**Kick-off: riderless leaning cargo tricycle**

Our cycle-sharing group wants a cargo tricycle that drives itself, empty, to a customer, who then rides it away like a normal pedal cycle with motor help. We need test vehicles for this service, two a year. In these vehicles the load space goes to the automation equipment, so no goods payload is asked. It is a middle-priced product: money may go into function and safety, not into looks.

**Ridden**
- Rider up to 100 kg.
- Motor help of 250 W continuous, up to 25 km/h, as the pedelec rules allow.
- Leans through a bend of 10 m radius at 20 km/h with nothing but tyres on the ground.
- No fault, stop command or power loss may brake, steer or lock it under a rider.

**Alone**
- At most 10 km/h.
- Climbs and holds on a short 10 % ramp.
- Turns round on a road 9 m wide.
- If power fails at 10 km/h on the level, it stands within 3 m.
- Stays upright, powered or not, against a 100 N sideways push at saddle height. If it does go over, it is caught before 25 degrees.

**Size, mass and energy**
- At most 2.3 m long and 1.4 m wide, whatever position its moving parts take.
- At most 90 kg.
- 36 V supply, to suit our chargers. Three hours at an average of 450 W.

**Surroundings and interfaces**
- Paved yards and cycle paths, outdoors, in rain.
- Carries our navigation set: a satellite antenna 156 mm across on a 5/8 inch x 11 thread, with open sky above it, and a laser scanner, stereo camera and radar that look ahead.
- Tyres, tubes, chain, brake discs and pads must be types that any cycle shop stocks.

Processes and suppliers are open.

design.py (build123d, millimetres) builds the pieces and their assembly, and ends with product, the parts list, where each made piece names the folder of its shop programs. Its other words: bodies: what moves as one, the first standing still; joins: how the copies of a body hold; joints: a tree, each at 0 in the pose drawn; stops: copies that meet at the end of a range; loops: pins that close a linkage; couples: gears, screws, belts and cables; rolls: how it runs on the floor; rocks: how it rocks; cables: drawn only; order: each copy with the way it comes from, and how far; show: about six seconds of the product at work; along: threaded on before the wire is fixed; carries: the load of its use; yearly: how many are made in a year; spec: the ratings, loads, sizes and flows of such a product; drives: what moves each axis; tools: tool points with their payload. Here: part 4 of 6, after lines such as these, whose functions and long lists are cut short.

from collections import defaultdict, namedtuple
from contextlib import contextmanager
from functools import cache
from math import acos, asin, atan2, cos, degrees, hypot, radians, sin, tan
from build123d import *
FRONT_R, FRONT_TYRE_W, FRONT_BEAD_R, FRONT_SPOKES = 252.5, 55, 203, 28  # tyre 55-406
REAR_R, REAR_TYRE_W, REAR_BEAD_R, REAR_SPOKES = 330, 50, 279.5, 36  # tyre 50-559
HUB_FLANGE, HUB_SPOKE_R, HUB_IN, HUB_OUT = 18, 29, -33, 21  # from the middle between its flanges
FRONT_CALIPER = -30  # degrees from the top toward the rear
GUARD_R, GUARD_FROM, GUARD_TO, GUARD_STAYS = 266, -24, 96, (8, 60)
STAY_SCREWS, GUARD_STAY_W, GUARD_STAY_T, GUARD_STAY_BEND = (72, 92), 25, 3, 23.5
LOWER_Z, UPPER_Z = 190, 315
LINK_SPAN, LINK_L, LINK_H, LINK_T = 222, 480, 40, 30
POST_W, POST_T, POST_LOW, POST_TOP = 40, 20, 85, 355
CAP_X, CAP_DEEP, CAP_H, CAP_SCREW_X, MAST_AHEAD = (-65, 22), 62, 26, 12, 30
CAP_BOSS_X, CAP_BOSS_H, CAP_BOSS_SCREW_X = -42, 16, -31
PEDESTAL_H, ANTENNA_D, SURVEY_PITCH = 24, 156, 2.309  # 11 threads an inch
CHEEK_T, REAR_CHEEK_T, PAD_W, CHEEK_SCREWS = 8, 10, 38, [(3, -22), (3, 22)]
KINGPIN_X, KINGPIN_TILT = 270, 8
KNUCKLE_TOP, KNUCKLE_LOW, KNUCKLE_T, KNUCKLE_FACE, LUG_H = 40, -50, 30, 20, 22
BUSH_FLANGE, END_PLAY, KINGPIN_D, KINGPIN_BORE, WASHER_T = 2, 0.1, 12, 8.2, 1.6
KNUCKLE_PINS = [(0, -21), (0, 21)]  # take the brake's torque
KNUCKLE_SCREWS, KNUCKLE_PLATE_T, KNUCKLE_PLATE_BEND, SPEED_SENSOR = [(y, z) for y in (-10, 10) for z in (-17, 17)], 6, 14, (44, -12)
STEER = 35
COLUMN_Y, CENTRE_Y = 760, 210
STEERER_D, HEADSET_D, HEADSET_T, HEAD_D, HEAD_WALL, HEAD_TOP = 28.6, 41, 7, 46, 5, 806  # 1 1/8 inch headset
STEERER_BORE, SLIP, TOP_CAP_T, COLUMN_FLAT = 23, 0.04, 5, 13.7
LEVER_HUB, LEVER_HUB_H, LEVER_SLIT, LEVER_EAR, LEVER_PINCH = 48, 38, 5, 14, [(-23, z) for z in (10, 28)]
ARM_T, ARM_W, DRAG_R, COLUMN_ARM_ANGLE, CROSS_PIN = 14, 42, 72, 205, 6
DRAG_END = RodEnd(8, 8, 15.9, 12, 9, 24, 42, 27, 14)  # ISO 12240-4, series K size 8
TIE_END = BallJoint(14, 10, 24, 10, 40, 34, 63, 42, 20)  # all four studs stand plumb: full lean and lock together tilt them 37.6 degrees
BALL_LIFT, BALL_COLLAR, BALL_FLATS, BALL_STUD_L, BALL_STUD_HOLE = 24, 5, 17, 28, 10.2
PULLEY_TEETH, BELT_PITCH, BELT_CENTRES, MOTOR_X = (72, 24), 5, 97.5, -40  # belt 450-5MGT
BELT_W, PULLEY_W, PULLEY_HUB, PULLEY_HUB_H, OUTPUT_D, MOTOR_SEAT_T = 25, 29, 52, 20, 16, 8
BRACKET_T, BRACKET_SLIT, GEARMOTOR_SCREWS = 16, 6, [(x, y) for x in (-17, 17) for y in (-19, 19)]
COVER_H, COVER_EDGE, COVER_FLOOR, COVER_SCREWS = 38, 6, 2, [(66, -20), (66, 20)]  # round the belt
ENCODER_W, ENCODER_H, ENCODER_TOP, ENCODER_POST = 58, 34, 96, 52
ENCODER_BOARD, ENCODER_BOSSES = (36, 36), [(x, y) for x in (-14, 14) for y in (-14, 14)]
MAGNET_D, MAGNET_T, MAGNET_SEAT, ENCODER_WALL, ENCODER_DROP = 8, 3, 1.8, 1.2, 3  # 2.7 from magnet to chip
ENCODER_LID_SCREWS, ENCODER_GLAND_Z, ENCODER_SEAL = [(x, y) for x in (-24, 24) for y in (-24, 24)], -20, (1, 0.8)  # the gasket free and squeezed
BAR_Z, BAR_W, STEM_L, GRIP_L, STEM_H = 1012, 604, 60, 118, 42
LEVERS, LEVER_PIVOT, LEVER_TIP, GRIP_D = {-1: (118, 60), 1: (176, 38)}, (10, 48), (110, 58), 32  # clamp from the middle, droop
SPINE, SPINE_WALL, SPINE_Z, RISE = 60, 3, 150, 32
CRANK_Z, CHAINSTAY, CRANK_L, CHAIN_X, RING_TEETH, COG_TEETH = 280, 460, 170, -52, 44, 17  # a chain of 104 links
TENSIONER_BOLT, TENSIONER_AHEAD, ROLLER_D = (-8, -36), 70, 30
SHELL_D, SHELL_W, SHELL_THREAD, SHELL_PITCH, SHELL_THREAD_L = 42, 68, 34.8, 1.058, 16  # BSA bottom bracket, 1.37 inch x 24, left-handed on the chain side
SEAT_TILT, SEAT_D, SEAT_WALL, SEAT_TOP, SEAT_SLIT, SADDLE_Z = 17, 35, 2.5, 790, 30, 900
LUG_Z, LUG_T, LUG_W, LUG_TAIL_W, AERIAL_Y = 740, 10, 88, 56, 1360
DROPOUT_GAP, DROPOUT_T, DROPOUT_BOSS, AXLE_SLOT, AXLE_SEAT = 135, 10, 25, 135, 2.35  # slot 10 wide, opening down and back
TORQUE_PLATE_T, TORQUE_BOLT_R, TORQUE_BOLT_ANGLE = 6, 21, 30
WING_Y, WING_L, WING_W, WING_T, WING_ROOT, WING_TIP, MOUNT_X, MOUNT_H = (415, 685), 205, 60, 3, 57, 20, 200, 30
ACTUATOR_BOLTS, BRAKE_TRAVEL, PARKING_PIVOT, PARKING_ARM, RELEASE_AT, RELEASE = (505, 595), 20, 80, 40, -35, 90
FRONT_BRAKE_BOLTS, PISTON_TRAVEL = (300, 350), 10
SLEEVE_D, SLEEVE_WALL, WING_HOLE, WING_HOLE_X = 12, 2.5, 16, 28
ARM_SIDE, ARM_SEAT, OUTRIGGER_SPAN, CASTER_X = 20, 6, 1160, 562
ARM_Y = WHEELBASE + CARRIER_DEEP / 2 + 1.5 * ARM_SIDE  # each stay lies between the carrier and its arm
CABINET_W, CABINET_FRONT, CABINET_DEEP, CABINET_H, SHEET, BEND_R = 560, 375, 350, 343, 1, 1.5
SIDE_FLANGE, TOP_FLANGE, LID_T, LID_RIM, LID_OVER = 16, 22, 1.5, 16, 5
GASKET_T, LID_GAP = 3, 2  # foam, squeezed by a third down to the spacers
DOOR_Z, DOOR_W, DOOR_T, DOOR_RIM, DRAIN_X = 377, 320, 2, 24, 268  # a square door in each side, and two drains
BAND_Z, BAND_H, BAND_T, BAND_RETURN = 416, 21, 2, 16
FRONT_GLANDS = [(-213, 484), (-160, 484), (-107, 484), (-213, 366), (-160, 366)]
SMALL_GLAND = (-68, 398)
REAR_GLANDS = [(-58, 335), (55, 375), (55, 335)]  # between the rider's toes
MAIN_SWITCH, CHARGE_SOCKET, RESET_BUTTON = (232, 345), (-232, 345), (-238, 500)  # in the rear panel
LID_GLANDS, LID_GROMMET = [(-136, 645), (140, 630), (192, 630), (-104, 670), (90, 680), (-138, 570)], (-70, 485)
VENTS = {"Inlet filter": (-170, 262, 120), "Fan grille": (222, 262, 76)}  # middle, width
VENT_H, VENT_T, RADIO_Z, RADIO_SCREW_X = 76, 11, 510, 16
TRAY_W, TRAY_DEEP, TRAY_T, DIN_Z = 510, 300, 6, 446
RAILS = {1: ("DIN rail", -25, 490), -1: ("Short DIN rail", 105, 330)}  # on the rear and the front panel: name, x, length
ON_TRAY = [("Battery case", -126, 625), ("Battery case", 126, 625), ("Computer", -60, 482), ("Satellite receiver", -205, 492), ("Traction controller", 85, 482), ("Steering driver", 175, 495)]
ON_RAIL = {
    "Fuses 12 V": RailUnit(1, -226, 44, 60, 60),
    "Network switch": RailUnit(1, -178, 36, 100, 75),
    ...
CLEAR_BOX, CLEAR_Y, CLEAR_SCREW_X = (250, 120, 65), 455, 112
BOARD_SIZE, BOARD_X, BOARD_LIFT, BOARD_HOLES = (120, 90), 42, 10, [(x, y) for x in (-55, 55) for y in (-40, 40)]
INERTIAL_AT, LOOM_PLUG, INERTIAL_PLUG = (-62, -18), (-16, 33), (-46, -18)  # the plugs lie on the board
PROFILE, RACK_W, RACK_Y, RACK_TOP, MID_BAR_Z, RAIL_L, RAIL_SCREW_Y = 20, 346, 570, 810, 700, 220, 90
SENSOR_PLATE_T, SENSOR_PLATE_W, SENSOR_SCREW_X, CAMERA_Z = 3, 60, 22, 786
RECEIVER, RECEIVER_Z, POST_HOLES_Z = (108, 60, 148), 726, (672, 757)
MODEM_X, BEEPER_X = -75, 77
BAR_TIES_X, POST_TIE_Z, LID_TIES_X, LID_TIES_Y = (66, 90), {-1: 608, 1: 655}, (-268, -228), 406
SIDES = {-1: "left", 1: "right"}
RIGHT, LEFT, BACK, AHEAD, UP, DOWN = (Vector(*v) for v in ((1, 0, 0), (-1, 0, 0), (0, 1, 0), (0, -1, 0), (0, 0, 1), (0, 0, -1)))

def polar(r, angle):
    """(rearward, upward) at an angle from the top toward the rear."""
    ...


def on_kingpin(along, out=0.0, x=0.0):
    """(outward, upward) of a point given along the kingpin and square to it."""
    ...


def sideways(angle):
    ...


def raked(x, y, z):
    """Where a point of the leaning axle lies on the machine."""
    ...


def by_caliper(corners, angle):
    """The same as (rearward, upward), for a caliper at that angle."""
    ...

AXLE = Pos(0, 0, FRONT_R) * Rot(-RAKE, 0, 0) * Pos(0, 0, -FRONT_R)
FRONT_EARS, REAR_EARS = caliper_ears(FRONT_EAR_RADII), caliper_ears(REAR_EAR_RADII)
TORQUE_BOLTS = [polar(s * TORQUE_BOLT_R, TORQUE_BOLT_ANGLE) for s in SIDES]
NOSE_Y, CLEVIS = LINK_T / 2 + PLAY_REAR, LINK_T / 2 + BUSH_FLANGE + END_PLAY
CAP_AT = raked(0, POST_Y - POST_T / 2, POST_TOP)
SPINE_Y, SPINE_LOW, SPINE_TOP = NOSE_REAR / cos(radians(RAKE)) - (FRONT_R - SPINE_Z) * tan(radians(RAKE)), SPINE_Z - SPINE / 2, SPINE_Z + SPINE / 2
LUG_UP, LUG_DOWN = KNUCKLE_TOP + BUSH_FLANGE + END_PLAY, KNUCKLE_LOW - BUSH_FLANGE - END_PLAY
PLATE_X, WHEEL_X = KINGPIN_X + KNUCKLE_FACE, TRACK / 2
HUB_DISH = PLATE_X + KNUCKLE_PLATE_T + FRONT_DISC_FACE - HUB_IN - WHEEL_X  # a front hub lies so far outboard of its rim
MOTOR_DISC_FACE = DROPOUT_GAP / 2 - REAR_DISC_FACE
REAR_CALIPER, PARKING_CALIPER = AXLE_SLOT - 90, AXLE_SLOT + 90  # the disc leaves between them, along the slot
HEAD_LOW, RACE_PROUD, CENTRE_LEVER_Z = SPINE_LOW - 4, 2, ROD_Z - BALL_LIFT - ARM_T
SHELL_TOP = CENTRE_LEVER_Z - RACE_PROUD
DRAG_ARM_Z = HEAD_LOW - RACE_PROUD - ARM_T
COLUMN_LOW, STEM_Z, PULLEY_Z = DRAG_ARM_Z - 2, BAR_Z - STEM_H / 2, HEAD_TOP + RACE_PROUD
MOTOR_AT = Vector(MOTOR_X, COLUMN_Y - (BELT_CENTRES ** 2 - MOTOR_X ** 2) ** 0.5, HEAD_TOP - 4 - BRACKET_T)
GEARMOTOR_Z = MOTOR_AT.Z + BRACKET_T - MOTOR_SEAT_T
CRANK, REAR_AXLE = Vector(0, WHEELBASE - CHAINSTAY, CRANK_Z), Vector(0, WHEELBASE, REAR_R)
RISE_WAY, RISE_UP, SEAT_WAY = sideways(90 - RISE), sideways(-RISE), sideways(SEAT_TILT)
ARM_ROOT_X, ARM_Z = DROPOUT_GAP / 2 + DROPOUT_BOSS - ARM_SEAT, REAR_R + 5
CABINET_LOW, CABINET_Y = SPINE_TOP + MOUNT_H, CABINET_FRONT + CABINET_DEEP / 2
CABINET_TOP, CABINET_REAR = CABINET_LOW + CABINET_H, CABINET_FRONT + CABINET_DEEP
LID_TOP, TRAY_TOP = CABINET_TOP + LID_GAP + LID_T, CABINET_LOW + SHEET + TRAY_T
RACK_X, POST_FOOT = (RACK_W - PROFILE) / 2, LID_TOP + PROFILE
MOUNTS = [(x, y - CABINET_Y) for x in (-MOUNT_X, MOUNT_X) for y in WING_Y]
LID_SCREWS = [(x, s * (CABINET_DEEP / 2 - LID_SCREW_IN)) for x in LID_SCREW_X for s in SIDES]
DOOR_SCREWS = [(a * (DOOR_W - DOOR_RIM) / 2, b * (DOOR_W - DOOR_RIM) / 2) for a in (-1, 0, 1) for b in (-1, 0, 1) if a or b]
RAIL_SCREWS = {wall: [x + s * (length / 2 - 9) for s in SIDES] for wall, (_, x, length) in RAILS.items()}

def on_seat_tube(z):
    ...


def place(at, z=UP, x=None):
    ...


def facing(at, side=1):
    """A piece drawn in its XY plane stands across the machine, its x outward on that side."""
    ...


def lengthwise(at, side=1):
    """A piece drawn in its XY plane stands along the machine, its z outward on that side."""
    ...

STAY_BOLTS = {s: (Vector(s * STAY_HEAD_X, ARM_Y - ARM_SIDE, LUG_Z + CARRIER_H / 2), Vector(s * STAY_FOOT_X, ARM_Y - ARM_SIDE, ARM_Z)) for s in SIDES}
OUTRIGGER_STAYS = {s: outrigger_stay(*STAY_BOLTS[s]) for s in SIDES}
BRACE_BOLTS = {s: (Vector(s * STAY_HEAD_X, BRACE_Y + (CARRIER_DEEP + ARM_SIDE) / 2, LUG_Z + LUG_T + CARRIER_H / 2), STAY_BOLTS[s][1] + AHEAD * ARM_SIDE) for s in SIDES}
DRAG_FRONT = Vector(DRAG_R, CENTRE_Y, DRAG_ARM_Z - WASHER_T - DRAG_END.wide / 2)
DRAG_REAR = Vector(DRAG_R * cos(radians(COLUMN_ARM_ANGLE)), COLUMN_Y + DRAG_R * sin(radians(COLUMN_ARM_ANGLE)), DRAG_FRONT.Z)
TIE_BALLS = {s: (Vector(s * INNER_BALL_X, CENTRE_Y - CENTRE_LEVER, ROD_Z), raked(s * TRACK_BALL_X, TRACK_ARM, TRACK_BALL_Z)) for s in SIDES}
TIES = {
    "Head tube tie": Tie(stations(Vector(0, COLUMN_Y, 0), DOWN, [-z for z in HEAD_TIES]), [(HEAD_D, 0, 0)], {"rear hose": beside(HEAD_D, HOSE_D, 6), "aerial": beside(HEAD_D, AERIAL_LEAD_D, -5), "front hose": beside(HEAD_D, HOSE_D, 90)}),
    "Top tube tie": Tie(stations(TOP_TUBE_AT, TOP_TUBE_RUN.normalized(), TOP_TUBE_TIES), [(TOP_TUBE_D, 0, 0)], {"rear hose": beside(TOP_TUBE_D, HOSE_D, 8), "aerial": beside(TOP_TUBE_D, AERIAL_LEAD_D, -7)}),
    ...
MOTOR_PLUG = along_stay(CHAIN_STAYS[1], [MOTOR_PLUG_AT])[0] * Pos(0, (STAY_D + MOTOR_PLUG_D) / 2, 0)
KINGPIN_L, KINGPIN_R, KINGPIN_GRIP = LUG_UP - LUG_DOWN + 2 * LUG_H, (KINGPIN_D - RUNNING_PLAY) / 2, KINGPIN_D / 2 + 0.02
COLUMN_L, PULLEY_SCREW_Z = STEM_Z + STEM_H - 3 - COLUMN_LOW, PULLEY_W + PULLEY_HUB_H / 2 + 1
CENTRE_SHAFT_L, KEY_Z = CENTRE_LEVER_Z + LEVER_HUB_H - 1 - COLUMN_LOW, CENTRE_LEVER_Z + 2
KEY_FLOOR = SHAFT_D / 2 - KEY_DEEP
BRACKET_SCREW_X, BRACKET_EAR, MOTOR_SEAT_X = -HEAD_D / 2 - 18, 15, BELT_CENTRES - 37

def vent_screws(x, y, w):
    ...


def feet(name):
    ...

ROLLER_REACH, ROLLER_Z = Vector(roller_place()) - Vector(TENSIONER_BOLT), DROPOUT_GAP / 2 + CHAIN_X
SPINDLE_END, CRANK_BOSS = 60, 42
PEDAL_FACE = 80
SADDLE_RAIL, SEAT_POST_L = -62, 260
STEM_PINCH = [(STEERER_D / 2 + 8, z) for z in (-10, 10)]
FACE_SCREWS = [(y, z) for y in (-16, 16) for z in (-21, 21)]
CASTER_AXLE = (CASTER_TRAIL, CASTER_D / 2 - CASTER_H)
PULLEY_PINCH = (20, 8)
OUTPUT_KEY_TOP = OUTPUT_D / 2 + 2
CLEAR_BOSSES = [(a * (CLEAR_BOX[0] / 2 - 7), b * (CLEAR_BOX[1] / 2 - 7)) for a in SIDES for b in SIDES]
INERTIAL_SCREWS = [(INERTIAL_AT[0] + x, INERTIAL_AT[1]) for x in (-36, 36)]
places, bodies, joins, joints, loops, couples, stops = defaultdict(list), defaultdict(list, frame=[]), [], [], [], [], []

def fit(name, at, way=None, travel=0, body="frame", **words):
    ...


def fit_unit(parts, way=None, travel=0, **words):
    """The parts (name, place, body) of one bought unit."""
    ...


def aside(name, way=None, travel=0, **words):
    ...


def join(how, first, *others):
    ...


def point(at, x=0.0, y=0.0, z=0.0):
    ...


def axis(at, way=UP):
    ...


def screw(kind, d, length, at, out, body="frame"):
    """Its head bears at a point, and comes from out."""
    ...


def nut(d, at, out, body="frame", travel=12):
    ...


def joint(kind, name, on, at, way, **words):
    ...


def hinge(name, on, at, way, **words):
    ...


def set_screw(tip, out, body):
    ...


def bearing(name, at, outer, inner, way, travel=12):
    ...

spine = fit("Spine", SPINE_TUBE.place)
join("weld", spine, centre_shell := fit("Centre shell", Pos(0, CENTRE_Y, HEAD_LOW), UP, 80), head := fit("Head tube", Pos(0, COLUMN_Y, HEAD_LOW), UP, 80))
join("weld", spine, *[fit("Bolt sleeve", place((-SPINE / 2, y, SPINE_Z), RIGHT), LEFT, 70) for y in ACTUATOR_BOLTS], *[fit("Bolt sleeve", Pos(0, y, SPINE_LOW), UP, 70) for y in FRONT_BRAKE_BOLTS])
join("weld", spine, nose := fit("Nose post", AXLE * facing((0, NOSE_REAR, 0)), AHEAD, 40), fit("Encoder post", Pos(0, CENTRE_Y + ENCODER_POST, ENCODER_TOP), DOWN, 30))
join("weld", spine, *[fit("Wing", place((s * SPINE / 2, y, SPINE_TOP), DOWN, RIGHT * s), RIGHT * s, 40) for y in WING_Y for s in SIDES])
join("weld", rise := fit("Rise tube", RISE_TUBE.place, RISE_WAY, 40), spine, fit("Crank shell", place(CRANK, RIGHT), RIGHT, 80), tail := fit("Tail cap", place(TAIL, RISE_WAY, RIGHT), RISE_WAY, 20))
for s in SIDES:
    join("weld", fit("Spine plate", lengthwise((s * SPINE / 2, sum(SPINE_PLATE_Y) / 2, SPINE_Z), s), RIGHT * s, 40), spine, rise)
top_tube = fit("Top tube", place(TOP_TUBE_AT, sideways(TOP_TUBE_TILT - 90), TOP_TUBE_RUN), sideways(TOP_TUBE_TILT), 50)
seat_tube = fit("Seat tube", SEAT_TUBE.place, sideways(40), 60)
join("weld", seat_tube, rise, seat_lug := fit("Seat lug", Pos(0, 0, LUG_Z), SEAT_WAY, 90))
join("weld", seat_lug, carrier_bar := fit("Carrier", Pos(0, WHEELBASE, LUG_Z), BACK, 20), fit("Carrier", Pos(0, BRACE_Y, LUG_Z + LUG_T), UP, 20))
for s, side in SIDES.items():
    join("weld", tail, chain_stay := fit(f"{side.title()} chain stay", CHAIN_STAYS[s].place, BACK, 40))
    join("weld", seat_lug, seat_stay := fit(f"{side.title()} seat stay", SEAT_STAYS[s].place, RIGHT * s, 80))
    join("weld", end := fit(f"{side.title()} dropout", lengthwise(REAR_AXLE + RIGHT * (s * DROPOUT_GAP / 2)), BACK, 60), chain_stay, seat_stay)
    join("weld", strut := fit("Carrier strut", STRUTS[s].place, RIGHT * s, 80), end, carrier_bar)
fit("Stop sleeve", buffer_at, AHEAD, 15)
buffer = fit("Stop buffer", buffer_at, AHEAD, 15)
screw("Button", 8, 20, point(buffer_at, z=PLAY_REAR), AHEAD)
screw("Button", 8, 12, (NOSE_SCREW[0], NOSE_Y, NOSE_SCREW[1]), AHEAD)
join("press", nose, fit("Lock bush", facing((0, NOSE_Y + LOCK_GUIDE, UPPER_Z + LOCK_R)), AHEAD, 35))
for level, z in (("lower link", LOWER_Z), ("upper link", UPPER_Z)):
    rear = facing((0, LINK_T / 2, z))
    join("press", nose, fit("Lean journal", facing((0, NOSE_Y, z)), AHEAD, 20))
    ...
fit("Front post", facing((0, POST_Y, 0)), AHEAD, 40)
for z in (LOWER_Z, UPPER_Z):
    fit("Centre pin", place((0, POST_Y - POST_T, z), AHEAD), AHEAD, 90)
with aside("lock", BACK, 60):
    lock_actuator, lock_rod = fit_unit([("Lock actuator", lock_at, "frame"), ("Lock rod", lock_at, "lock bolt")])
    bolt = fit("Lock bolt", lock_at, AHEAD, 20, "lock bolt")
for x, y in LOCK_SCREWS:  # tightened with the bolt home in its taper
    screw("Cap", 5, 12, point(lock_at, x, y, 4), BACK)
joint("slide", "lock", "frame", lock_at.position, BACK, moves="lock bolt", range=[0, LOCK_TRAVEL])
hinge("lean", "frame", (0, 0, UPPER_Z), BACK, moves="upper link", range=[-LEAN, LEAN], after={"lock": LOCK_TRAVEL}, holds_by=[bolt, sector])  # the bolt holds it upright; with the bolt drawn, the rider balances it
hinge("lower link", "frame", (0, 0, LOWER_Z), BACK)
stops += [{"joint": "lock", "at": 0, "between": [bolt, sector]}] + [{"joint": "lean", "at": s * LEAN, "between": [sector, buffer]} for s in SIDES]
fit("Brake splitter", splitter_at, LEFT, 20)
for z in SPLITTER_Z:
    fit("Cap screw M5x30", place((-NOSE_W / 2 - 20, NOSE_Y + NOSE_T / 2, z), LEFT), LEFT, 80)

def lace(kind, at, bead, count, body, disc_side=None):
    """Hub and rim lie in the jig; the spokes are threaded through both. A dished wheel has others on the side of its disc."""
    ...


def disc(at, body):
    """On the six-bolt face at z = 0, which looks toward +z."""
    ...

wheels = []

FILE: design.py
for s, side in SIDES.items():
    upright, knuckle, wheel, out = f"{side} upright", f"{side} knuckle", f"{side} wheel", RIGHT * s
    middle = Vector(s * LINK_SPAN, 0, FRONT_R)
    lugs = fit(upright.capitalize(), facing(middle), BACK, 60, upright)
    fit("Cheek", facing(middle + AHEAD * CLEVIS) * Rot(0, 0, 90 - 90 * s), AHEAD, 30, upright)
    for x, z in CHEEK_SCREWS:
        screw("Button", 6, 20, middle + Vector(s * x, -CLEVIS - CHEEK_T, z), AHEAD, upright)
    for z in (LOWER_Z, UPPER_Z):
        fit("Upright pin", place((s * LINK_SPAN, -CLEVIS - CHEEK_T, z), AHEAD), AHEAD, 70, upright)
        nut(10, (s * LINK_SPAN, CLEVIS + REAR_CHEEK_T, z), BACK, upright, 20)
    king = facing((s * KINGPIN_X, 0, FRONT_R), s)
    king_up = axis(king, (*on_kingpin(1), 0))
    on_plate = lengthwise((s * PLATE_X, 0, FRONT_R))
    plate_face = s * KNUCKLE_PLATE_T
    rim_at = lengthwise((s * WHEEL_X, 0, FRONT_R), s)
    hub_at = rim_at * Pos(0, 0, HUB_DISH)
    with aside(f"{side} corner", axis(king, (*on_kingpin(0, 1), 0)), 120):
        block_copy = fit("Knuckle", king, body=knuckle)
        for along, way in ((KNUCKLE_TOP, king_up), (KNUCKLE_LOW, -king_up)):
            join("press", block_copy, fit("Kingpin bush", place(king.position + king_up * along, way), way, 20, knuckle))
        join("press", block_copy, fit("Stub axle", lengthwise(king.position, s), out, 40, knuckle))
        plate_copy = fit(f"{side.title()} knuckle plate", on_plate, out, 90, knuckle)
        for y, z in KNUCKLE_PINS:
            join("press", fit("Knuckle pin", place(point(on_plate, y, z, plate_face), -out), out, 14, knuckle), block_copy, plate_copy)
        for y, z in KNUCKLE_SCREWS:
            screw("Button", 5, 16, point(on_plate, y, z, plate_face), out, knuckle)
        fit("Speed sensor", place(point(on_plate, *SPEED_SENSOR), out), -out, 20, knuckle)
        for angle in GUARD_STAYS:
            fit("Guard stay", place(point(on_plate, z=plate_face), out, sideways(angle)), out, 30, knuckle)
            for r in STAY_SCREWS:
                screw("Button", 5, 8, point(on_plate, *polar(r, angle), plate_face + s * GUARD_STAY_T), out, knuckle)
        fit("Mudguard", place(rim_at.position, LEFT, sideways(GUARD_FROM)), -sideways(45), 30, knuckle)
        for angle in GUARD_STAYS:
            screw("Button", 5, 12, rim_at.position + sideways(angle) * (GUARD_R - 1.8), -sideways(angle), knuckle)
            nut(5, rim_at.position + sideways(angle) * (GUARD_R + GUARD_STAY_T), sideways(angle), knuckle)
        with aside(wheel, out, 70):
            hub = fit("Front hub", hub_at, body=wheel)
            join("press", hub, bearing("Hub bearing", hub_at * Pos(0, 0, HUB_IN), wheel, knuckle, -out))
            fit("Hub sleeve", hub_at * Pos(0, 0, HUB_IN + 9), out, 50, knuckle)
            join("press", hub, bearing("Hub bearing", hub_at * Pos(0, 0, HUB_OUT - 9), wheel, knuckle, out))
            fit("Front rim", rim_at, out, 60, wheel)
            wheels.append([wheel, lace("Front", rim_at, FRONT_BEAD_R, FRONT_SPOKES, wheel, "Disc side")])
            disc(hub_at * Pos(0, 0, HUB_IN) * Rot(180, 0, 0), wheel)
        fit("Hub washer", hub_at * Pos(0, 0, HUB_OUT), out, 20, knuckle)
        screw("Button", 8, 16, point(hub_at, z=HUB_OUT + 3), out, knuckle)
        radial = sideways(FRONT_CALIPER)
        fit(f"{side.title()} front caliper", place(point(on_plate, z=plate_face), out, radial.cross(out)), radial, 60, knuckle)
        for ear in by_caliper(FRONT_EARS, FRONT_CALIPER):
            screw("Button", 6, 12, point(on_plate, *ear), -out, knuckle)
    foot, top = (king.position + king_up * along for along in (LUG_DOWN - LUG_H, LUG_UP + LUG_H))
    join("press", lugs, fit("Kingpin", place(foot, king_up), king_up, KINGPIN_L + 5, upright))
    fit("Washer M8", place(top, king_up), king_up, 10, upright)
    screw("Cap", 8, 160, top + king_up * WASHER_T, king_up, upright)
    fit("Washer M8", place(foot, -king_up), -king_up, 24, upright)
    nut(8, foot - king_up * WASHER_T, -king_up, upright, 24)
    hinge(upright, "lower link", (s * LINK_SPAN, 0, LOWER_Z), BACK)
    loops.append({"between": [upright, "upper link"], "at": list(raked(s * LINK_SPAN, 0, UPPER_Z)), "axis": list(axis(AXLE, BACK))})
    hinge(f"{side} kingpin", upright, king.position, king_up, moves=knuckle)
    hinge(wheel, knuckle, rim_at.position, RIGHT)

# 4. Column, centre shaft and rods
datum = Location()
for shaft, shell, y, top in (("centre shaft", centre_shell, CENTRE_Y, SHELL_TOP), ("column", head, COLUMN_Y, HEAD_TOP)):
    for z, way in ((HEAD_LOW, DOWN), (top, UP)):
        join("press", shell, bearing("Headset", place((0, y, z), -way), "frame", shaft, way))
shaft = fit("Centre shaft", Pos(0, CENTRE_Y, COLUMN_LOW), UP, 125, "centre shaft")
join("glue", shaft, fit("Encoder magnet", Pos(0, CENTRE_Y, COLUMN_LOW + MAGNET_SEAT - MAGNET_T), DOWN, 10, "centre shaft"))
column_at = Pos(0, COLUMN_Y, 0) * Rot(0, 0, COLUMN_ARM_ANGLE)
column = fit("Column", column_at * Pos(0, 0, COLUMN_LOW), UP, 740, "column")
for at, axle, body in ((Pos(0, CENTRE_Y, DRAG_ARM_Z), shaft, "centre shaft"), (column_at * Pos(0, 0, DRAG_ARM_Z), column, "column")):
    arm = fit("Drag arm", at, body=body, path=[DOWN * 20, BACK * 70])
    join("press", fit("Cross pin", place(point(at, 0, -20, ARM_T / 2), axis(at, BACK)), axis(at, AHEAD), 45, body), arm, axle)
join("press", column, fit("Column plug", Pos(0, COLUMN_Y, COLUMN_LOW), DOWN, 10, "column"))
join("press", column, fit("Star nut", Pos(0, COLUMN_Y, COLUMN_LOW + COLUMN_L - 10), UP, 25, "column"))
fit("Lever key", Pos(0, CENTRE_Y - KEY_FLOOR, KEY_Z), AHEAD, 10, "centre shaft")
centre_lever_at = place((0, CENTRE_Y, CENTRE_LEVER_Z), UP, AHEAD)
join("clamp", shaft, fit("Centre lever", centre_lever_at, body="centre shaft", path=[UP * (LEVER_HUB_H + 2), BACK * 110, UP * 250]))


def top_cap(y, z, length, body):
    """Its screw draws the two bearings of a shaft together."""
    cap = fit("Top cap", Pos(0, y, z), UP, 10, body)
    screw("Button", 6, length, (0, y, z + TOP_CAP_T), UP, body)
    return cap


top_cap(CENTRE_Y, CENTRE_LEVER_Z + LEVER_HUB_H, 20, "centre shaft")
for x, z in LEVER_PINCH:
    screw("Cap", 6, 30, point(centre_lever_at, x, LEVER_EAR, z), axis(centre_lever_at, BACK), "centre shaft")
hinge("steer", "frame", (0, COLUMN_Y, HEAD_TOP), UP, moves="column", range=[-STEER, STEER], after={"lean": 0})
hinge("centre shaft", "frame", (0, CENTRE_Y, SHELL_TOP), UP)


def steering_link(name, bar, fittings, end, ends):
    """A rod with fittings (jam nut, rod end) on each side; ends are (ball, its bolt's way, its lever's body)."""
    (a, _, on_a), (b, _, on_b) = ends
    way = (b - a).normalized()
    fit(bar, place(a + way * end.rod, way), body=name)
    for (jam_nut, eye), (ball, up, lever), inward in zip(fittings, ends, (way, -way)):
        fit(jam_nut, place(ball + inward * end.rod, -inward), -inward, 10, name)
        fit_unit([(eye, place(ball, inward.cross(up).cross(inward), inward), name), (eye + " ball", place(ball, up), lever)], -inward, 35)
    joint("ball", name, on_a, a, way)
    loops.append({"between": [name, on_b], "type": "ball", "at": list(b)})


ends = [(DRAG_REAR, UP, "column"), (DRAG_FRONT, UP, "centre shaft")]
with aside("drag link", path=[DOWN * 22, BACK * 65]):
    steering_link("drag link", "Drag link", [("Jam nut", "Rod end")] * 2, DRAG_END, ends)
    for ball, _, body in ends:
        fit("Washer M8", Pos(ball + UP * (DRAG_END.wide / 2)), UP, 10, body)
for ball, _, body in ends:
    screw("Button", 8, 25, ball + DOWN * (DRAG_END.wide / 2), DOWN, body)
for s, side in SIDES.items():
    ends = list(zip(TIE_BALLS[s], (UP, UP), ("centre shaft", f"{side} knuckle")))
    with aside(f"{side} tie rod", path=[UP * (BALL_STUD_L + 2), BACK * 130, UP * 300]):
        steering_link(f"{side} tie rod", "Tie rod", [("Left-handed nut", "Left-handed rod end"), ("Tie rod nut", "Tie rod end")], TIE_END, ends)
    for (ball, _, body), wall, clear in zip(ends, (ARM_T, KNUCKLE_PLATE_T), (RIGHT * s, LEFT * s)):
        fit(f"Lock nut M{TIE_END.stud}", place(ball + DOWN * (BALL_LIFT + wall), DOWN), body=body, path=[DOWN * (BALL_STUD_L - wall + 1), clear * 70, DOWN * 150])


def gland(d, at, out, wall=SHEET, travel=60):
    body = fit(f"Gland M{d}", place(at, out), out, 12)
    fit(f"Gland nut M{d}", place(Vector(at) - out * wall, -out), -out, travel)
    return body


encoder_at, encoder_board_z, encoder_lid_z = Pos(0, CENTRE_Y, ENCODER_TOP), -ENCODER_DROP - 1.6, -ENCODER_H - ENCODER_SEAL[1] - 2.5
encoder_gland = point(encoder_at, -ENCODER_W / 2, 0, ENCODER_GLAND_Z)
with aside("encoder", DOWN, 20):
    fit("Encoder housing", encoder_at)
    fit("Gland M12", place(encoder_gland, LEFT), LEFT, 12)
    fit("Gland nut M12", place(encoder_gland + RIGHT * 2.5, RIGHT), path=[RIGHT * 10, DOWN * 40])
    fit("Encoder board", encoder_at * Pos(0, 0, encoder_board_z), DOWN, 40)
    for x, y in ENCODER_BOSSES:
        fit("Board screw", place(point(encoder_at, x, y, encoder_board_z), DOWN), DOWN, 35)
    fit("Encoder gasket", encoder_at * Pos(0, 0, -ENCODER_H - ENCODER_SEAL[0]), DOWN, 10)
    fit("Encoder lid", encoder_at * Pos(0, 0, encoder_lid_z), DOWN, 10)
    for x, y in ENCODER_LID_SCREWS:
        fit("Lid screw", place(point(encoder_at, x, y, encoder_lid_z), DOWN), DOWN, 12)
for x in (-10, 10):
    screw("Cap", 5, 16, point(encoder_at, x, ENCODER_POST, -8), DOWN)
front_brake_at = Pos(0, sum(FRONT_BRAKE_BOLTS) / 2, SPINE_TOP)
front_brake = fit_unit([("Front brake actuator", front_brake_at, "frame"), ("Brake piston", front_brake_at, "brake piston")], UP, 30)
for y in FRONT_BRAKE_BOLTS:
    screw("Cap", 6, 70, (0, y, SPINE_LOW), DOWN)
joint("slide", "front brake", "frame", point(front_brake_at, z=24), BACK, moves="brake piston", range=[0, PISTON_TRAVEL])  # it closes both front calipers through the hose
fit("Post cap", Pos(CAP_AT), UP, 20)
for s in SIDES:
    fit("Cap screw M6x30", Pos(CAP_AT + Vector(s * CAP_SCREW_X, 0, CAP_H - 7)), UP, 60)
screw("Button", 6, 12, CAP_AT + Vector(CAP_BOSS_SCREW_X, POST_T / 2 - CAP_DEEP, CAP_H + CAP_BOSS_H / 2), AHEAD)
mast = CAP_AT + Vector(0, -MAST_AHEAD, CAP_H + CAP_BOSS_H)
fit("Antenna pedestal", Pos(mast), UP, 20)
fit("Antenna", antenna_at := Pos(mast + UP * PEDESTAL_H), UP, 20)

# 5. Outriggers
for s, side in SIDES.items():
    out = RIGHT * s
    fit("Outrigger arm", place((0, ARM_Y, ARM_Z), UP, out), out, 20)
    screw("Button", 8, 35, (s * DROPOUT_GAP / 2, ARM_Y, ARM_Z), -out)
    top, foot = STAY_BOLTS[s]
    fit("Outrigger stay", OUTRIGGER_STAYS[s].place, UP, 80)
    screw("Button", 8, 35, top + BACK * (ARM_SIDE / 2), BACK)
    top, low = BRACE_BOLTS[s]
    run = Vector(low.X - top.X, 0, low.Z - top.Z)
    fit("Outrigger brace", place(top, run.cross(BACK), run), run.cross(BACK) * (s / run.length), 60)
    screw("Button", 8, 35, top + BACK * (ARM_SIDE / 2), BACK)
    screw("Cap", 8, 70, low + AHEAD * (ARM_SIDE / 2), AHEAD)
    nut(8, foot + BACK * (1.5 * ARM_SIDE), BACK)
    caster_at = Pos(s * CASTER_X, ARM_Y, ARM_Z - ARM_SIDE / 2)
    roller_at = place(point(caster_at, 0, *CASTER_AXLE), RIGHT)
    fit_unit([("Caster top", caster_at, "frame"), ("Caster fork", caster_at, f"{side} caster"), ("Caster wheel", roller_at, f"{side} caster wheel")], DOWN, 25)
    hinge(f"{side} caster", "frame", caster_at.position, UP)
    hinge(f"{side} caster wheel", f"{side} caster", roller_at.position, RIGHT)

# 6. Rear brakes, wheel and pedal drive. The wheel goes in and out with both calipers on the frame
rear_brake_at, parking_at = (place(REAR_AXLE + RIGHT * (DROPOUT_GAP / 2), LEFT, sideways(angle).cross(LEFT)) for angle in (REAR_CALIPER, PARKING_CALIPER))
fit("Caliper", rear_brake_at, sideways(REAR_CALIPER), 60)
fit_unit([("Parking caliper", parking_at, "frame"), ("Parking arm", parking_at * Pos(0, PARKING_PIVOT, 0), "parking arm")], sideways(PARKING_CALIPER), 60)
for at, walls in ((rear_brake_at, (DROPOUT_T, DROPOUT_BOSS)), (parking_at, (DROPOUT_T, DROPOUT_T))):
    for ear, wall in zip(REAR_EARS, walls):
        screw("Button", 6, {DROPOUT_T: 16, DROPOUT_BOSS: 30}[wall], point(at, *ear, -wall), RIGHT)
motor_at, axle_at = lengthwise(REAR_AXLE), place(REAR_AXLE, RIGHT, sideways(AXLE_SLOT))
with aside("rear wheel", sideways(AXLE_SLOT), 480):
    shell, axle, stator, rotor, *_ = fit_unit([("Hub motor shell", motor_at, "rear wheel"), ("Hub motor axle", axle_at, "frame"), ("Hub motor stator", axle_at, "frame"), ("Hub motor rotor", axle_at, "traction rotor"), *[("Hub motor bearing", motor_at * Pos(0, 0, z), "rear wheel") for z in (-42, 32.05)]])
    fit("Rear rim", motor_at, RIGHT, 120, "rear wheel")
    wheels.append(["rear wheel", lace("Rear", motor_at, REAR_BEAD_R, REAR_SPOKES, "rear wheel")])
    disc(motor_at * Pos(0, 0, MOTOR_DISC_FACE), "rear wheel")
    _, cog = fit_unit([("Freewheel body", motor_at * Pos(0, 0, CHAIN_X), "rear wheel"), ("Freewheel cog", motor_at * Pos(0, 0, CHAIN_X), "freewheel")], LEFT, 50)
for s in SIDES:
    face = REAR_AXLE + RIGHT * (s * (DROPOUT_GAP / 2 + DROPOUT_T))
    fit("Torque plate", lengthwise(face + RIGHT * ((s - 1) * TORQUE_PLATE_T / 2)), RIGHT * s, 26)
    for y, z in TORQUE_BOLTS:
        screw("Button", 6, 16, face + Vector(s * TORQUE_PLATE_T, y, z), RIGHT * s)
    fit("Axle nut", place(face + RIGHT * (s * TORQUE_PLATE_T), RIGHT * s), RIGHT * s, 22)
hinge("rear wheel", "frame", REAR_AXLE, RIGHT)
hinge("traction rotor", "frame", REAR_AXLE, RIGHT)
hinge("freewheel", "frame", REAR_AXLE, RIGHT)  # the cog rides on the hub; its ratchet drives the wheel forward, and lets the wheel overrun it
couples.append({"follows": "traction rotor", "drive": "rear wheel", "ratio": -5, "between": [rotor, shell], "unit": True})
actuator_at = place((SPINE / 2, sum(ACTUATOR_BOLTS) / 2, SPINE_Z), RIGHT, DOWN)
release_at = actuator_at * Pos(0, RELEASE_AT, 0)
actuator, actuator_rod, release = fit_unit([("Brake actuator", actuator_at, "frame"), ("Actuator rod", actuator_at, "brake rod"), ("Release lever", release_at, "release")], RIGHT, 30)
for y in ACTUATOR_BOLTS:
    screw("Cap", 6, 70, (-SPINE / 2, y, SPINE_Z), LEFT)
joint("slide", "brake", "frame", point(actuator_at, z=28), AHEAD, moves="brake rod", range=[0, BRAKE_TRAVEL])
hinge("release", "frame", release_at.position, LEFT, range=[0, RELEASE], holds_by=[actuator, release])
stops += [{"joint": "release", "at": angle, "between": [release, actuator]} for angle in (0, RELEASE)]
hinge("parking arm", "frame", point(parking_at, y=PARKING_PIVOT), LEFT, range=[0, degrees(BRAKE_TRAVEL / PARKING_ARM)])
couples.append({"follows": "parking arm", "drive": "brake", "ratio": degrees(1 / PARKING_ARM), "cable": True})
fit_unit([("Crank bearing", place(CRANK, LEFT, AHEAD), "frame"), ("Spindle", place(CRANK, LEFT, AHEAD), "crank")], LEFT, 110)
fit("Crank cup", place(CRANK + RIGHT * (SHELL_W / 2), RIGHT), RIGHT, 45)
for s, name in ((-1, "Ring crank"), (1, "Plain crank")):
    at, pedal = lengthwise(CRANK, s), f"{SIDES[s]} pedal"
    arm = fit(name, at, RIGHT * s, 25, "crank")
    fit("Crank bolt", at * Pos(0, 0, SPINDLE_END + 4), RIGHT * s, 30, "crank")
    fit_unit([("Pedal axle", at * Pos(CRANK_L, 0, PEDAL_FACE), "crank"), ("Pedal", at * Pos(CRANK_L, 0, PEDAL_FACE), pedal)], RIGHT * s, 20)
    hinge(pedal, "crank", point(at, CRANK_L, 0, PEDAL_FACE), RIGHT)
joints.insert(0, {"name": "crank", "type": "hinge", "on": "frame", "moves": "crank", "at": list(CRANK), "axis": list(RIGHT)})
chain = fit("Chain", place(CRANK + RIGHT * CHAIN_X, RIGHT, REAR_AXLE - CRANK), in_place="wound")
couples.append({"follows": "freewheel", "drive": "crank", "between": [cog, "Ring crank-1"], "belt": chain})
tensioner_at = place(REAR_AXLE + Vector(-DROPOUT_GAP / 2, *TENSIONER_BOLT), RIGHT, (0, ROLLER_REACH.X, ROLLER_REACH.Y))
idler_at = tensioner_at * Pos(ROLLER_REACH.length, 0, ROLLER_Z)
fit_unit([("Tensioner arm", tensioner_at, "frame"), ("Tensioner roller", idler_at, "tensioner roller")], DOWN, 70)
screw("Button", 6, 16, point(tensioner_at, z=-DROPOUT_T), LEFT)
hinge("tensioner roller", "frame", idler_at.position, RIGHT)
clamp_at = place(on_seat_tube(SEAT_TOP) - SEAT_WAY * 14, SEAT_WAY, sideways(90 + SEAT_TILT))
join("clamp", seat_tube, fit("Seat clamp", clamp_at, SEAT_WAY, 20))
post, saddle = fit_unit([("Seat post", Pos(on_seat_tube(SADDLE_Z + SADDLE_RAIL)), "frame"), ("Saddle", Pos(on_seat_tube(SADDLE_Z + SADDLE_RAIL) - UP * SADDLE_RAIL), "frame")], SEAT_WAY, SEAT_POST_L)
screw("Cap", 5, 20, point(clamp_at, 26, 10, 7), axis(clamp_at, BACK))
join("clamp", seat_tube, post)
fit_unit([(name, Pos(0, AERIAL_Y, LUG_Z + LUG_T), "frame") for name in ("Aerial mast", "Aerial coil", "Aerial whip")], UP, 15)

# 7. Cabinet
for s, y in [(-1, y) for y in WING_Y] + [(1, WING_Y[1])]:
    for way in (AHEAD, BACK):
        fit("Wing grommet", place(Vector(s * (SPINE / 2 + WING_HOLE_X), y, SPINE_Z) + way * (WING_W / 2), way), in_place="opened")
for x, y in MOUNTS:
    fit("Rubber mount", Pos(x, CABINET_Y + y, SPINE_TOP), UP, 20)
    nut(8, (x, CABINET_Y + y, SPINE_TOP - WING_T), DOWN, travel=25)
with aside("cabinet", UP, 850):
    tub = fit("Cabinet shell", Pos(0, CABINET_Y, CABINET_LOW))
    ends = {-1: fit("Front panel", facing((0, CABINET_FRONT, 0), -1), AHEAD, 30), 1: fit("Rear panel", facing((0, CABINET_REAR, 0)), BACK, 30)}
    join("weld", tub, *ends.values(), fit("Cabinet band", facing((0, CABINET_FRONT - BAND_T, BAND_Z + BAND_H / 2), -1), AHEAD, CABINET_DEEP + 10))  # spot welds
    for x, y in LID_SCREWS:
        join("press", ends[1 if y > 0 else -1], fit("Clinch nut", place((x, CABINET_Y + y, CABINET_TOP - SHEET), DOWN), DOWN, 10))
    for s in SIDES:
        join("press", tub, *[fit("Clinch nut", place((s * (CABINET_W / 2 - SHEET), CABINET_Y + y, DOOR_Z + z), LEFT * s), LEFT * s, 10) for y, z in DOOR_SCREWS])
    spare, *_ = [gland(16, (x, CABINET_FRONT, z), AHEAD) for x, z in FRONT_GLANDS]
    join("press", spare, fit("Gland plug", places["Gland M16"][0] * Pos(0, 0, 25), AHEAD, 20))
    gland(12, (SMALL_GLAND[0], CABINET_FRONT, SMALL_GLAND[1]), AHEAD)
    for x, z in REAR_GLANDS:
        gland(16, (x, CABINET_REAR, z), BACK)
    for name, (x, z, w) in VENTS.items():
        fit(name, facing((x, CABINET_FRONT, z)), AHEAD, 30)
        for a, b in vent_screws(x, z, w):
            fit("Button screw M4x10", place((a, CABINET_FRONT + SHEET, b), BACK), BACK, 60)
    fit("Correction radio", facing((0, CABINET_FRONT, RADIO_Z)), AHEAD, 10)
    for s in SIDES:
        fit("Button screw M4x8", place((s * RADIO_SCREW_X, CABINET_FRONT + SHEET, RADIO_Z), BACK), BACK, 60)
with aside("mounting plate", UP, 400):
    fit("Mounting plate", Pos(0, CABINET_Y, TRAY_TOP - TRAY_T))
    for name, x, y in ON_TRAY:
        join("glue", *fit_unit([(part, Pos(x, y, TRAY_TOP), "frame") for part in [name] + ["Cell block", "Battery board"] * (name == "Battery case")], UP, 20))  # cells and board are bedded in silicone
        for a, b in feet(name):
            screw("Button", 4, 8, (x + a, y + b, TRAY_TOP + 2.5), UP)
for x, y in MOUNTS:
    screw("Button", 8, 16, (x, CABINET_Y + y, TRAY_TOP), UP)
for wall, (name, x, length) in RAILS.items():
    outside, inward = CABINET_Y + wall * CABINET_DEEP / 2, AHEAD * wall
    rail_y = outside - wall * SHEET
    with aside(name, path=[inward * 40, LEFT * x, UP * 200]):
        rail = fit(name, facing((x, rail_y, DIN_Z), wall))
        join("clamp", rail, *[fit(part, facing((u.x, rail_y, DIN_Z), wall), RIGHT, x + length / 2 - u.x + u.w) for part, u in ON_RAIL.items() if u.rail == wall])
    for at in RAIL_SCREWS[wall]:
        screw("Button", 5, 10, (at, outside, DIN_Z), -inward)
        nut(5, (at, rail_y - wall, DIN_Z), inward)
switch_at, socket_at, reset_at = (place((x, CABINET_REAR, z), BACK, RIGHT) for x, z in (MAIN_SWITCH, CHARGE_SOCKET, RESET_BUTTON))
fit_unit([(name, switch_at * Pos(0, 0, -SHEET), "frame") for name in ("Main switch", "Switch key")], path=[AHEAD * 100, UP * 250])
fit("Switch nut", switch_at, BACK, 40)
for name, at in (("Charge socket", socket_at), ("Reset button", reset_at)):
    fit(name, at, BACK, 30)
    fit("Gland nut M16", place(point(at, z=-SHEET), AHEAD), path=[AHEAD * 100, UP * 250])
fit("Lid gasket", Pos(0, CABINET_Y, CABINET_TOP), UP, 20)
for x, y in LID_SCREWS:
    fit("Lid spacer", Pos(x, CABINET_Y + y, CABINET_TOP), UP, 10)

# 8. Steering drive and handlebar
bracket_at = place((0, COLUMN_Y, MOTOR_AT.Z), UP, MOTOR_AT - Vector(0, COLUMN_Y, MOTOR_AT.Z))
gearmotor_at = bracket_at * Pos(BELT_CENTRES, 0, GEARMOTOR_Z - MOTOR_AT.Z)
with aside("steering drive", UP, 450):
    bracket = fit("Motor bracket", bracket_at)
    _, output, steering_stator, steering_rotor = fit_unit([("Steering gearbox", gearmotor_at, "frame"), ("Gearbox output", gearmotor_at, "motor pulley"), ("Steering stator", gearmotor_at, "frame"), ("Steering rotor", gearmotor_at, "steering rotor")], DOWN, 70)
    for x, y in GEARMOTOR_SCREWS:
        screw("Button", 5, 16, point(gearmotor_at, x, y, MOTOR_SEAT_T), UP)
    small_at = gearmotor_at * Pos(0, 0, PULLEY_Z - GEARMOTOR_Z)
    small = fit("Motor pulley", small_at, UP, 40, "motor pulley")
    set_screw(point(small_at, 0, -OUTPUT_KEY_TOP, PULLEY_W / 2), axis(small_at, AHEAD), "motor pulley")
screw("Cap", 8, 30, point(bracket_at, BRACKET_SCREW_X, BRACKET_EAR, BRACKET_T / 2), axis(bracket_at, BACK))
join("clamp", bracket, head)
fit("Cover floor", bracket_at * Pos(0, 0, BRACKET_T), UP, 240)
large = fit("Column pulley", large_at := column_at * Pos(0, 0, PULLEY_Z), UP, 240, "column")
belt = fit("Belt", bracket_at * Pos(0, 0, PULLEY_Z - MOTOR_AT.Z), in_place="wound")
fit("Belt cover", bracket_at * Pos(0, 0, BRACKET_T), UP, 240)
for x, y in COVER_SCREWS:
    fit("Cap screw M4x12", bracket_at * Pos(x, y, BRACKET_T + COVER_EDGE), UP, 60)
hinge("motor pulley", "frame", MOTOR_AT, UP)
hinge("steering rotor", "frame", MOTOR_AT, UP)
couples += [{"follows": "motor pulley", "drive": "steer", "between": [small, large], "belt": belt}, {"follows": "steering rotor", "drive": "motor pulley", "ratio": 30, "between": [steering_rotor, output], "unit": True}]  # the rotor follows only while the clutch is closed
fit("Stem riser", large_at * Pos(0, 0, PULLEY_W + PULLEY_HUB_H), UP, 200, "column")

stem_at = place((0, COLUMN_Y, BAR_Z), UP, BACK)
join("clamp", column, large, stem := fit("Stem", stem_at, UP, 50, "column"))
cap = top_cap(COLUMN_Y, STEM_Z + STEM_H, 30, "column")
set_screw(point(large_at, -COLUMN_FLAT, 0, PULLEY_SCREW_Z), axis(large_at, LEFT), "column")
screw("Cap", 6, 20, point(large_at, *PULLEY_PINCH, PULLEY_SCREW_Z), axis(large_at, BACK), "column")
for x, z in STEM_PINCH:
    screw("Cap", 5, 20, point(stem_at, x, 11, z), axis(stem_at, BACK), "column")
join("clamp", cap, fit("Display", Pos(0, COLUMN_Y, STEM_Z + STEM_H), UP, 25, "column"))
BAR = Vector(0, COLUMN_Y - STEM_L, BAR_Z)
bar = fit("Handlebar", place(BAR, RIGHT), AHEAD, 30, "column")
join("clamp", bar, stem, fit("Face plate", stem_at * Pos(-STEM_L, 0, 0), AHEAD, 30, "column"))
for y, z in FACE_SCREWS:
    screw("Cap", 5, 20, point(stem_at, -STEM_L - 8, y, z), AHEAD, "column")
join("clamp", bar, fit("Bar remote", Pos(BAR + RIGHT * 108), RIGHT, 220, "column"))
reach = Vector(LEVER_TIP) - Vector(LEVER_PIVOT)
PULL = degrees(atan2(reach.Y, reach.X) + asin((LEVER_PIVOT[1] - GRIP_D / 2 - 6) / reach.length))
lever_at = {}
for s, (x, droop) in LEVERS.items():
    out, lever = RIGHT * s, f"{SIDES[s]} lever"
    lever_at[s] = at = place(BAR + out * x, out.cross(sideways(-90 - droop)), out)
    body, blade = fit_unit([("Lever body", at, "column"), ("Lever blade", at, lever)], out, BAR_W / 2 - x + 60)
    join("clamp", bar, body)
    if s < 0:
        join("clamp", bar, fit("Bell", Pos(BAR + out * 144), out, 180, "column"), fit("Twist shifter", Pos(BAR + out * (BAR_W / 2 - GRIP_L - 12)), out, 150, "column"))
    join("press", bar, grip := fit("Grip", place(BAR + out * (BAR_W / 2 - GRIP_L), out), out, GRIP_L + 5, "column"))
    hinge(lever, "column", point(at, *LEVER_PIVOT), -axis(at), range=[0, PULL], holds_by="hand")  # it closes its calipers through the hose
    stops += [{"joint": lever, "at": PULL, "between": [blade, grip]}, {"joint": lever, "at": 0, "between": [blade, body]}]

# 9. The lid carries the rack and the controller; it lifts, and slides out to the front. The leads are then connected through the doors
rack_posts = {}
with aside("lid", path=[UP * 32, AHEAD * 420]):
    lid = fit("Lid", place((0, CABINET_Y, LID_TOP), DOWN, RIGHT))
    for x, y in LID_GLANDS:
        gland(16, (x, y, LID_TOP), UP, LID_T)
    join("glue", lid, *[fit("Tie mount", Pos(x, LID_TIES_Y, LID_TOP), UP, 10) for x in LID_TIES_X])
    for s in SIDES:
        rail_at, post_at = place((s * RACK_X, RACK_Y, LID_TOP + PROFILE / 2), UP, BACK), place((s * RACK_X, RACK_Y, 0), BACK, UP)
        fit("Foot rail", rail_at, UP, 20)
        for end in SIDES:
            fit("Slot nut", rail_at * Pos(end * RAIL_SCREW_Y, 0, 0) * Rot(180, 0, 0), BACK * end, 35)
            under = place((s * RACK_X, RACK_Y + end * RAIL_SCREW_Y, LID_TOP - LID_T), DOWN)
            fit("Washer M5", under, DOWN, 10)
            screw("Button", 5, 8, point(under, z=1), DOWN)
        fit("Slot nut", rail_at * Pos(PROFILE / 2 + 19, 0, 0), BACK, 100)
        rack_posts[s] = fit("Rack post", post_at, UP, 20)
        screw("Button", 5, 35, (s * RACK_X, RACK_Y, LID_TOP - LID_T), DOWN)
        fit("Slot nut", post_at * Pos(POST_FOOT + 19, 0, 0), UP, 220)
        fit("Corner bracket", corner_at := Pos(s * RACK_X, RACK_Y + PROFILE / 2, POST_FOOT), BACK + UP, 20)
        screw("Button", 5, 10, point(corner_at, 0, 19, 4.5), UP)
        screw("Button", 5, 10, point(corner_at, 0, 4.5, 19), BACK)
    mid_bar = fit("Mid bar", Pos(0, RACK_Y, MID_BAR_Z), AHEAD, 30)
    fit("Top bar", Pos(0, RACK_Y, RACK_TOP - PROFILE / 2), UP, 20)
    for s in SIDES:
        screw("Button", 5, 35, (s * RACK_W / 2, RACK_Y, MID_BAR_Z), RIGHT * s)
        screw("Button", 5, 35, (s * RACK_X, RACK_Y, RACK_TOP), UP)
    face_y = RACK_Y - PROFILE / 2 - SENSOR_PLATE_T
    fit("Sensor plate", facing((0, face_y, 0), -1), AHEAD, 40)
    fit("Radar", facing((0, face_y, MID_BAR_Z)), AHEAD, 20)
    fit("Camera", facing((0, face_y, CAMERA_Z)), AHEAD, 20)
    fit_unit([(name, Pos(0, RACK_Y, RACK_TOP + SENSOR_PLATE_T), "frame") for name in ("Laser scanner", "Scanner cap")], UP, 20)
    fit("Modem", Pos(MODEM_X, RACK_Y, RACK_TOP), UP, 20)
    for s in SIDES:
        screw("Cap", 3, 8, (s * 22.5, RACK_Y - PROFILE / 2, CAMERA_Z), BACK)
        screw("Button", 5, 30, (s * SENSOR_SCREW_X, RACK_Y + PROFILE / 2, MID_BAR_Z), BACK)
        screw("Button", 5, 30, (s * SENSOR_SCREW_X, RACK_Y, RACK_TOP - PROFILE), DOWN)
        screw("Button", 5, 30, (MODEM_X + s * 14, RACK_Y, RACK_TOP - PROFILE), DOWN)
    behind = RACK_Y + PROFILE / 2
    fit("Stop receiver", facing((-RACK_X, behind, RECEIVER_Z), -1), BACK, 20)
    fit("Beeper", place((BEEPER_X, behind, RACK_TOP - PROFILE / 2), BACK), BACK, 20)
    fit_unit([("Stop button case", place((RACK_X, behind, POST_HOLES_Z[1]), BACK), "frame"), ("Stop mushroom", place((RACK_X, behind + 45, POST_HOLES_Z[1]), BACK), "frame")], BACK, 20)
    for x, z in [(-RACK_X, z) for z in POST_HOLES_Z] + [(BEEPER_X, RACK_TOP - PROFILE / 2), (RACK_X, POST_HOLES_Z[1])]:
        screw("Button", 5, 30, (x, RACK_Y - PROFILE / 2, z), AHEAD)
    clear_at = Pos(0, CLEAR_Y, LID_TOP)
    fit("Clear box", clear_at, UP, 20)
    for s in SIDES:
        screw("Button", 5, 12, point(clear_at, s * CLEAR_SCREW_X, 0, 2.5), UP)
        nut(5, point(clear_at, s * CLEAR_SCREW_X, 0, -LID_T), DOWN)
    fit("Lid grommet", Pos(*LID_GROMMET, LID_TOP), in_place="opened")
    fit("Controller board", clear_at * Pos(BOARD_X, 0, BOARD_LIFT), UP, 70)
    fit("Inertial unit", clear_at * Pos(*INERTIAL_AT, BOARD_LIFT), UP, 70)
    for x, y, t in [(BOARD_X + x, y, 1.6) for x, y in BOARD_HOLES] + [(x, y, 2.5) for x, y in INERTIAL_SCREWS]:
        screw("Cap", 3, 8, point(clear_at, x, y, BOARD_LIFT + t), UP)
    fit("Clear cover", clear_at * Pos(0, 0, CLEAR_BOX[2] - 3), UP, 10)
    for x, y in CLEAR_BOSSES:
        screw("Button", 4, 12, point(clear_at, x, y, CLEAR_BOX[2]), UP)
for x, y in LID_SCREWS:
    screw("Button", 5, 10, (x, CABINET_Y + y, LID_TOP), UP)
join("tie", mid_bar, *[fit("Cable tie", Pos(x, RACK_Y, MID_BAR_Z), in_place="tied") for x in BAR_TIES_X])
for s, z in POST_TIE_Z.items():
    join("tie", rack_posts[s], fit("Cable tie", place((s * RACK_X, RACK_Y, z), RIGHT, DOWN), in_place="tied"))
for s in SIDES:
    door_at, out = lengthwise((s * CABINET_W / 2, CABINET_Y, DOOR_Z), s), RIGHT * s
    join("glue", tub, fit("Door gasket", door_at, out, 10))
    for y, z in DOOR_SCREWS:
        fit("Lid spacer", door_at * Pos(y, z, 0), out, 10)
    fit("Side door", door_at * Pos(0, 0, LID_GAP), out, 20)
    for y, z in DOOR_SCREWS:
        screw("Button", 5, 10, point(door_at, y, z, LID_GAP + DOOR_T), out)

# 10. The leads behind the cabinet are tied to the frame
plug_copy = fit("Motor plug", MOTOR_PLUG, UP, 20)
tied_to = {"Head tube tie": [head], "Top tube tie": [top_tube], "Lug tie": [seat_lug], "Strut tie": [strut], "Rise tube tie": [rise], "Chain stay tie": [chain_stay], "Plug tie": [chain_stay, plug_copy]}
for name, tie in TIES.items():
    for at in tie.at:
        join("tie", fit(name, at, in_place="tied"), *tied_to[name])

#   Each cable holds all cores of its run, supply and return; glands that pass several have inserts with as many holes.
#   36 V traction, 720 Wh, 20 A peak, 2.5 mm2: right battery, 25 A fuse, main switch, contactor, traction controller; phases and
#   Hall leads go to the hub motor in one cable, with a plug on the chain stay. The controller also reads the pedal sensor in the crank cup.
#   36 V auxiliary, 720 Wh, 14 A peak, 2.5 mm2: left battery, 20 A fuse, main switch, both converters.
#   42 V charging, 5 A a battery: socket, a diode and a 6.3 A fuse, the switch's side of the battery's fuse. The socket's pins are dead.
#   24 V, 20 A, 15 A at most: the converter feeds a block of fuses in 2.5 mm2, and each branch goes on from its fuse to the terminal
#   block. Behind the drive contactor (13.2 A of its 25): steering driver 9 A on a 10 A fuse, in 1.5 mm2; front brake 2.5 on 4, in
#   0.5 mm2; lock 1.3 on 2; clutch and mode relay 0.5 on 1. Always live: safety relay with both contactors' coils on 2, rear brake on 1,
#   stop receiver on 1, controller board with beeper on 2, and fan on 0.5. Branches fused at 2 A or less run in 0.25 mm2.
#   12 V, 10 A, 6 A at most, likewise through its own fuses: computer and network switch on 4 A each, in 0.5 mm2; satellite receiver,
#   radio, radar, display and headlamp on 1 A each. The switch feeds scanner and modem over Ethernet; the camera hangs on the computer's USB.
#   The controller board switches clutch, rear brake and beeper. It reads encoder, wheel sensors, brake levers, the switches of lock,
#   rear brake and release lever, and the safety relay's output. It makes 3.3 V, and 5 V for sensors and inertial unit behind a fuse.
#   Its leads run in one loom, whose ferruled end is threaded through the grommet to the terminal block.
#   CAN joins board, computer, steering driver, traction controller, lock and front brake actuators, radar and display.
#   Twist shifter, bar remote and the levers' switches plug into the display, whose cable passes the levers on to the board.
#   Stop loop: mushroom button, radio stop and the board's watchdog relay, which a timer holds only while the processor pulses it,
#   lie in series on the safety relay, which switches only the two contactors' coils, the rear brake and a signal, 0.4 A each at most.
#   It stays open until the reset button is pressed, whose line runs through both contactors' mirror contacts. At once it drops the
#   traction contactor and the rear brake's supply, and the front actuator, if it is live, brakes with 1 MPa (175 N at the tyres);
#   3 s later, at a standstill, it drops the drive contactor. The lock stays as it is without power.
#   Without a rider it drives only with the lean locked, at 10 km/h at most: the clutch is fed through the lock's switch, and the lock
#   moves only at a standstill. The front actuator is fed through the mode relay, whose coil lies in series with the lock's switch and
#   the release lever's second contact. It is live only with the bolt home and the lever up, and the board drives alone only while it answers.
#   The rear brake is fed through the second pole of the lock's switch: with the lock open it stays on until the lever is down. The lock
#   is fed through the lever's first contact, behind which the board reads the lever: with the lever down no command moves the bolt.
#   If the lever goes down before the lock has reported its bolt fully drawn, the board sounds the beeper and withholds the motor's help.
#   A rider opens the lock and then turns the release lever down. Either drops the mode relay: the front actuator is dead, its spring holds
#   the piston back and the hand lever's hose open. The lever holds the rear brake off. So a stop, a lost radio, a reset or a power cut
#   only ends the motor's help, and cannot brake, steer or lock the cycle. With the lever down it can also be pushed.

cables = []
BLACK, WHITE, TEAL, RED = "black rubber", "white plastic", "#2f7f8f plastic", "#b02820 plastic"
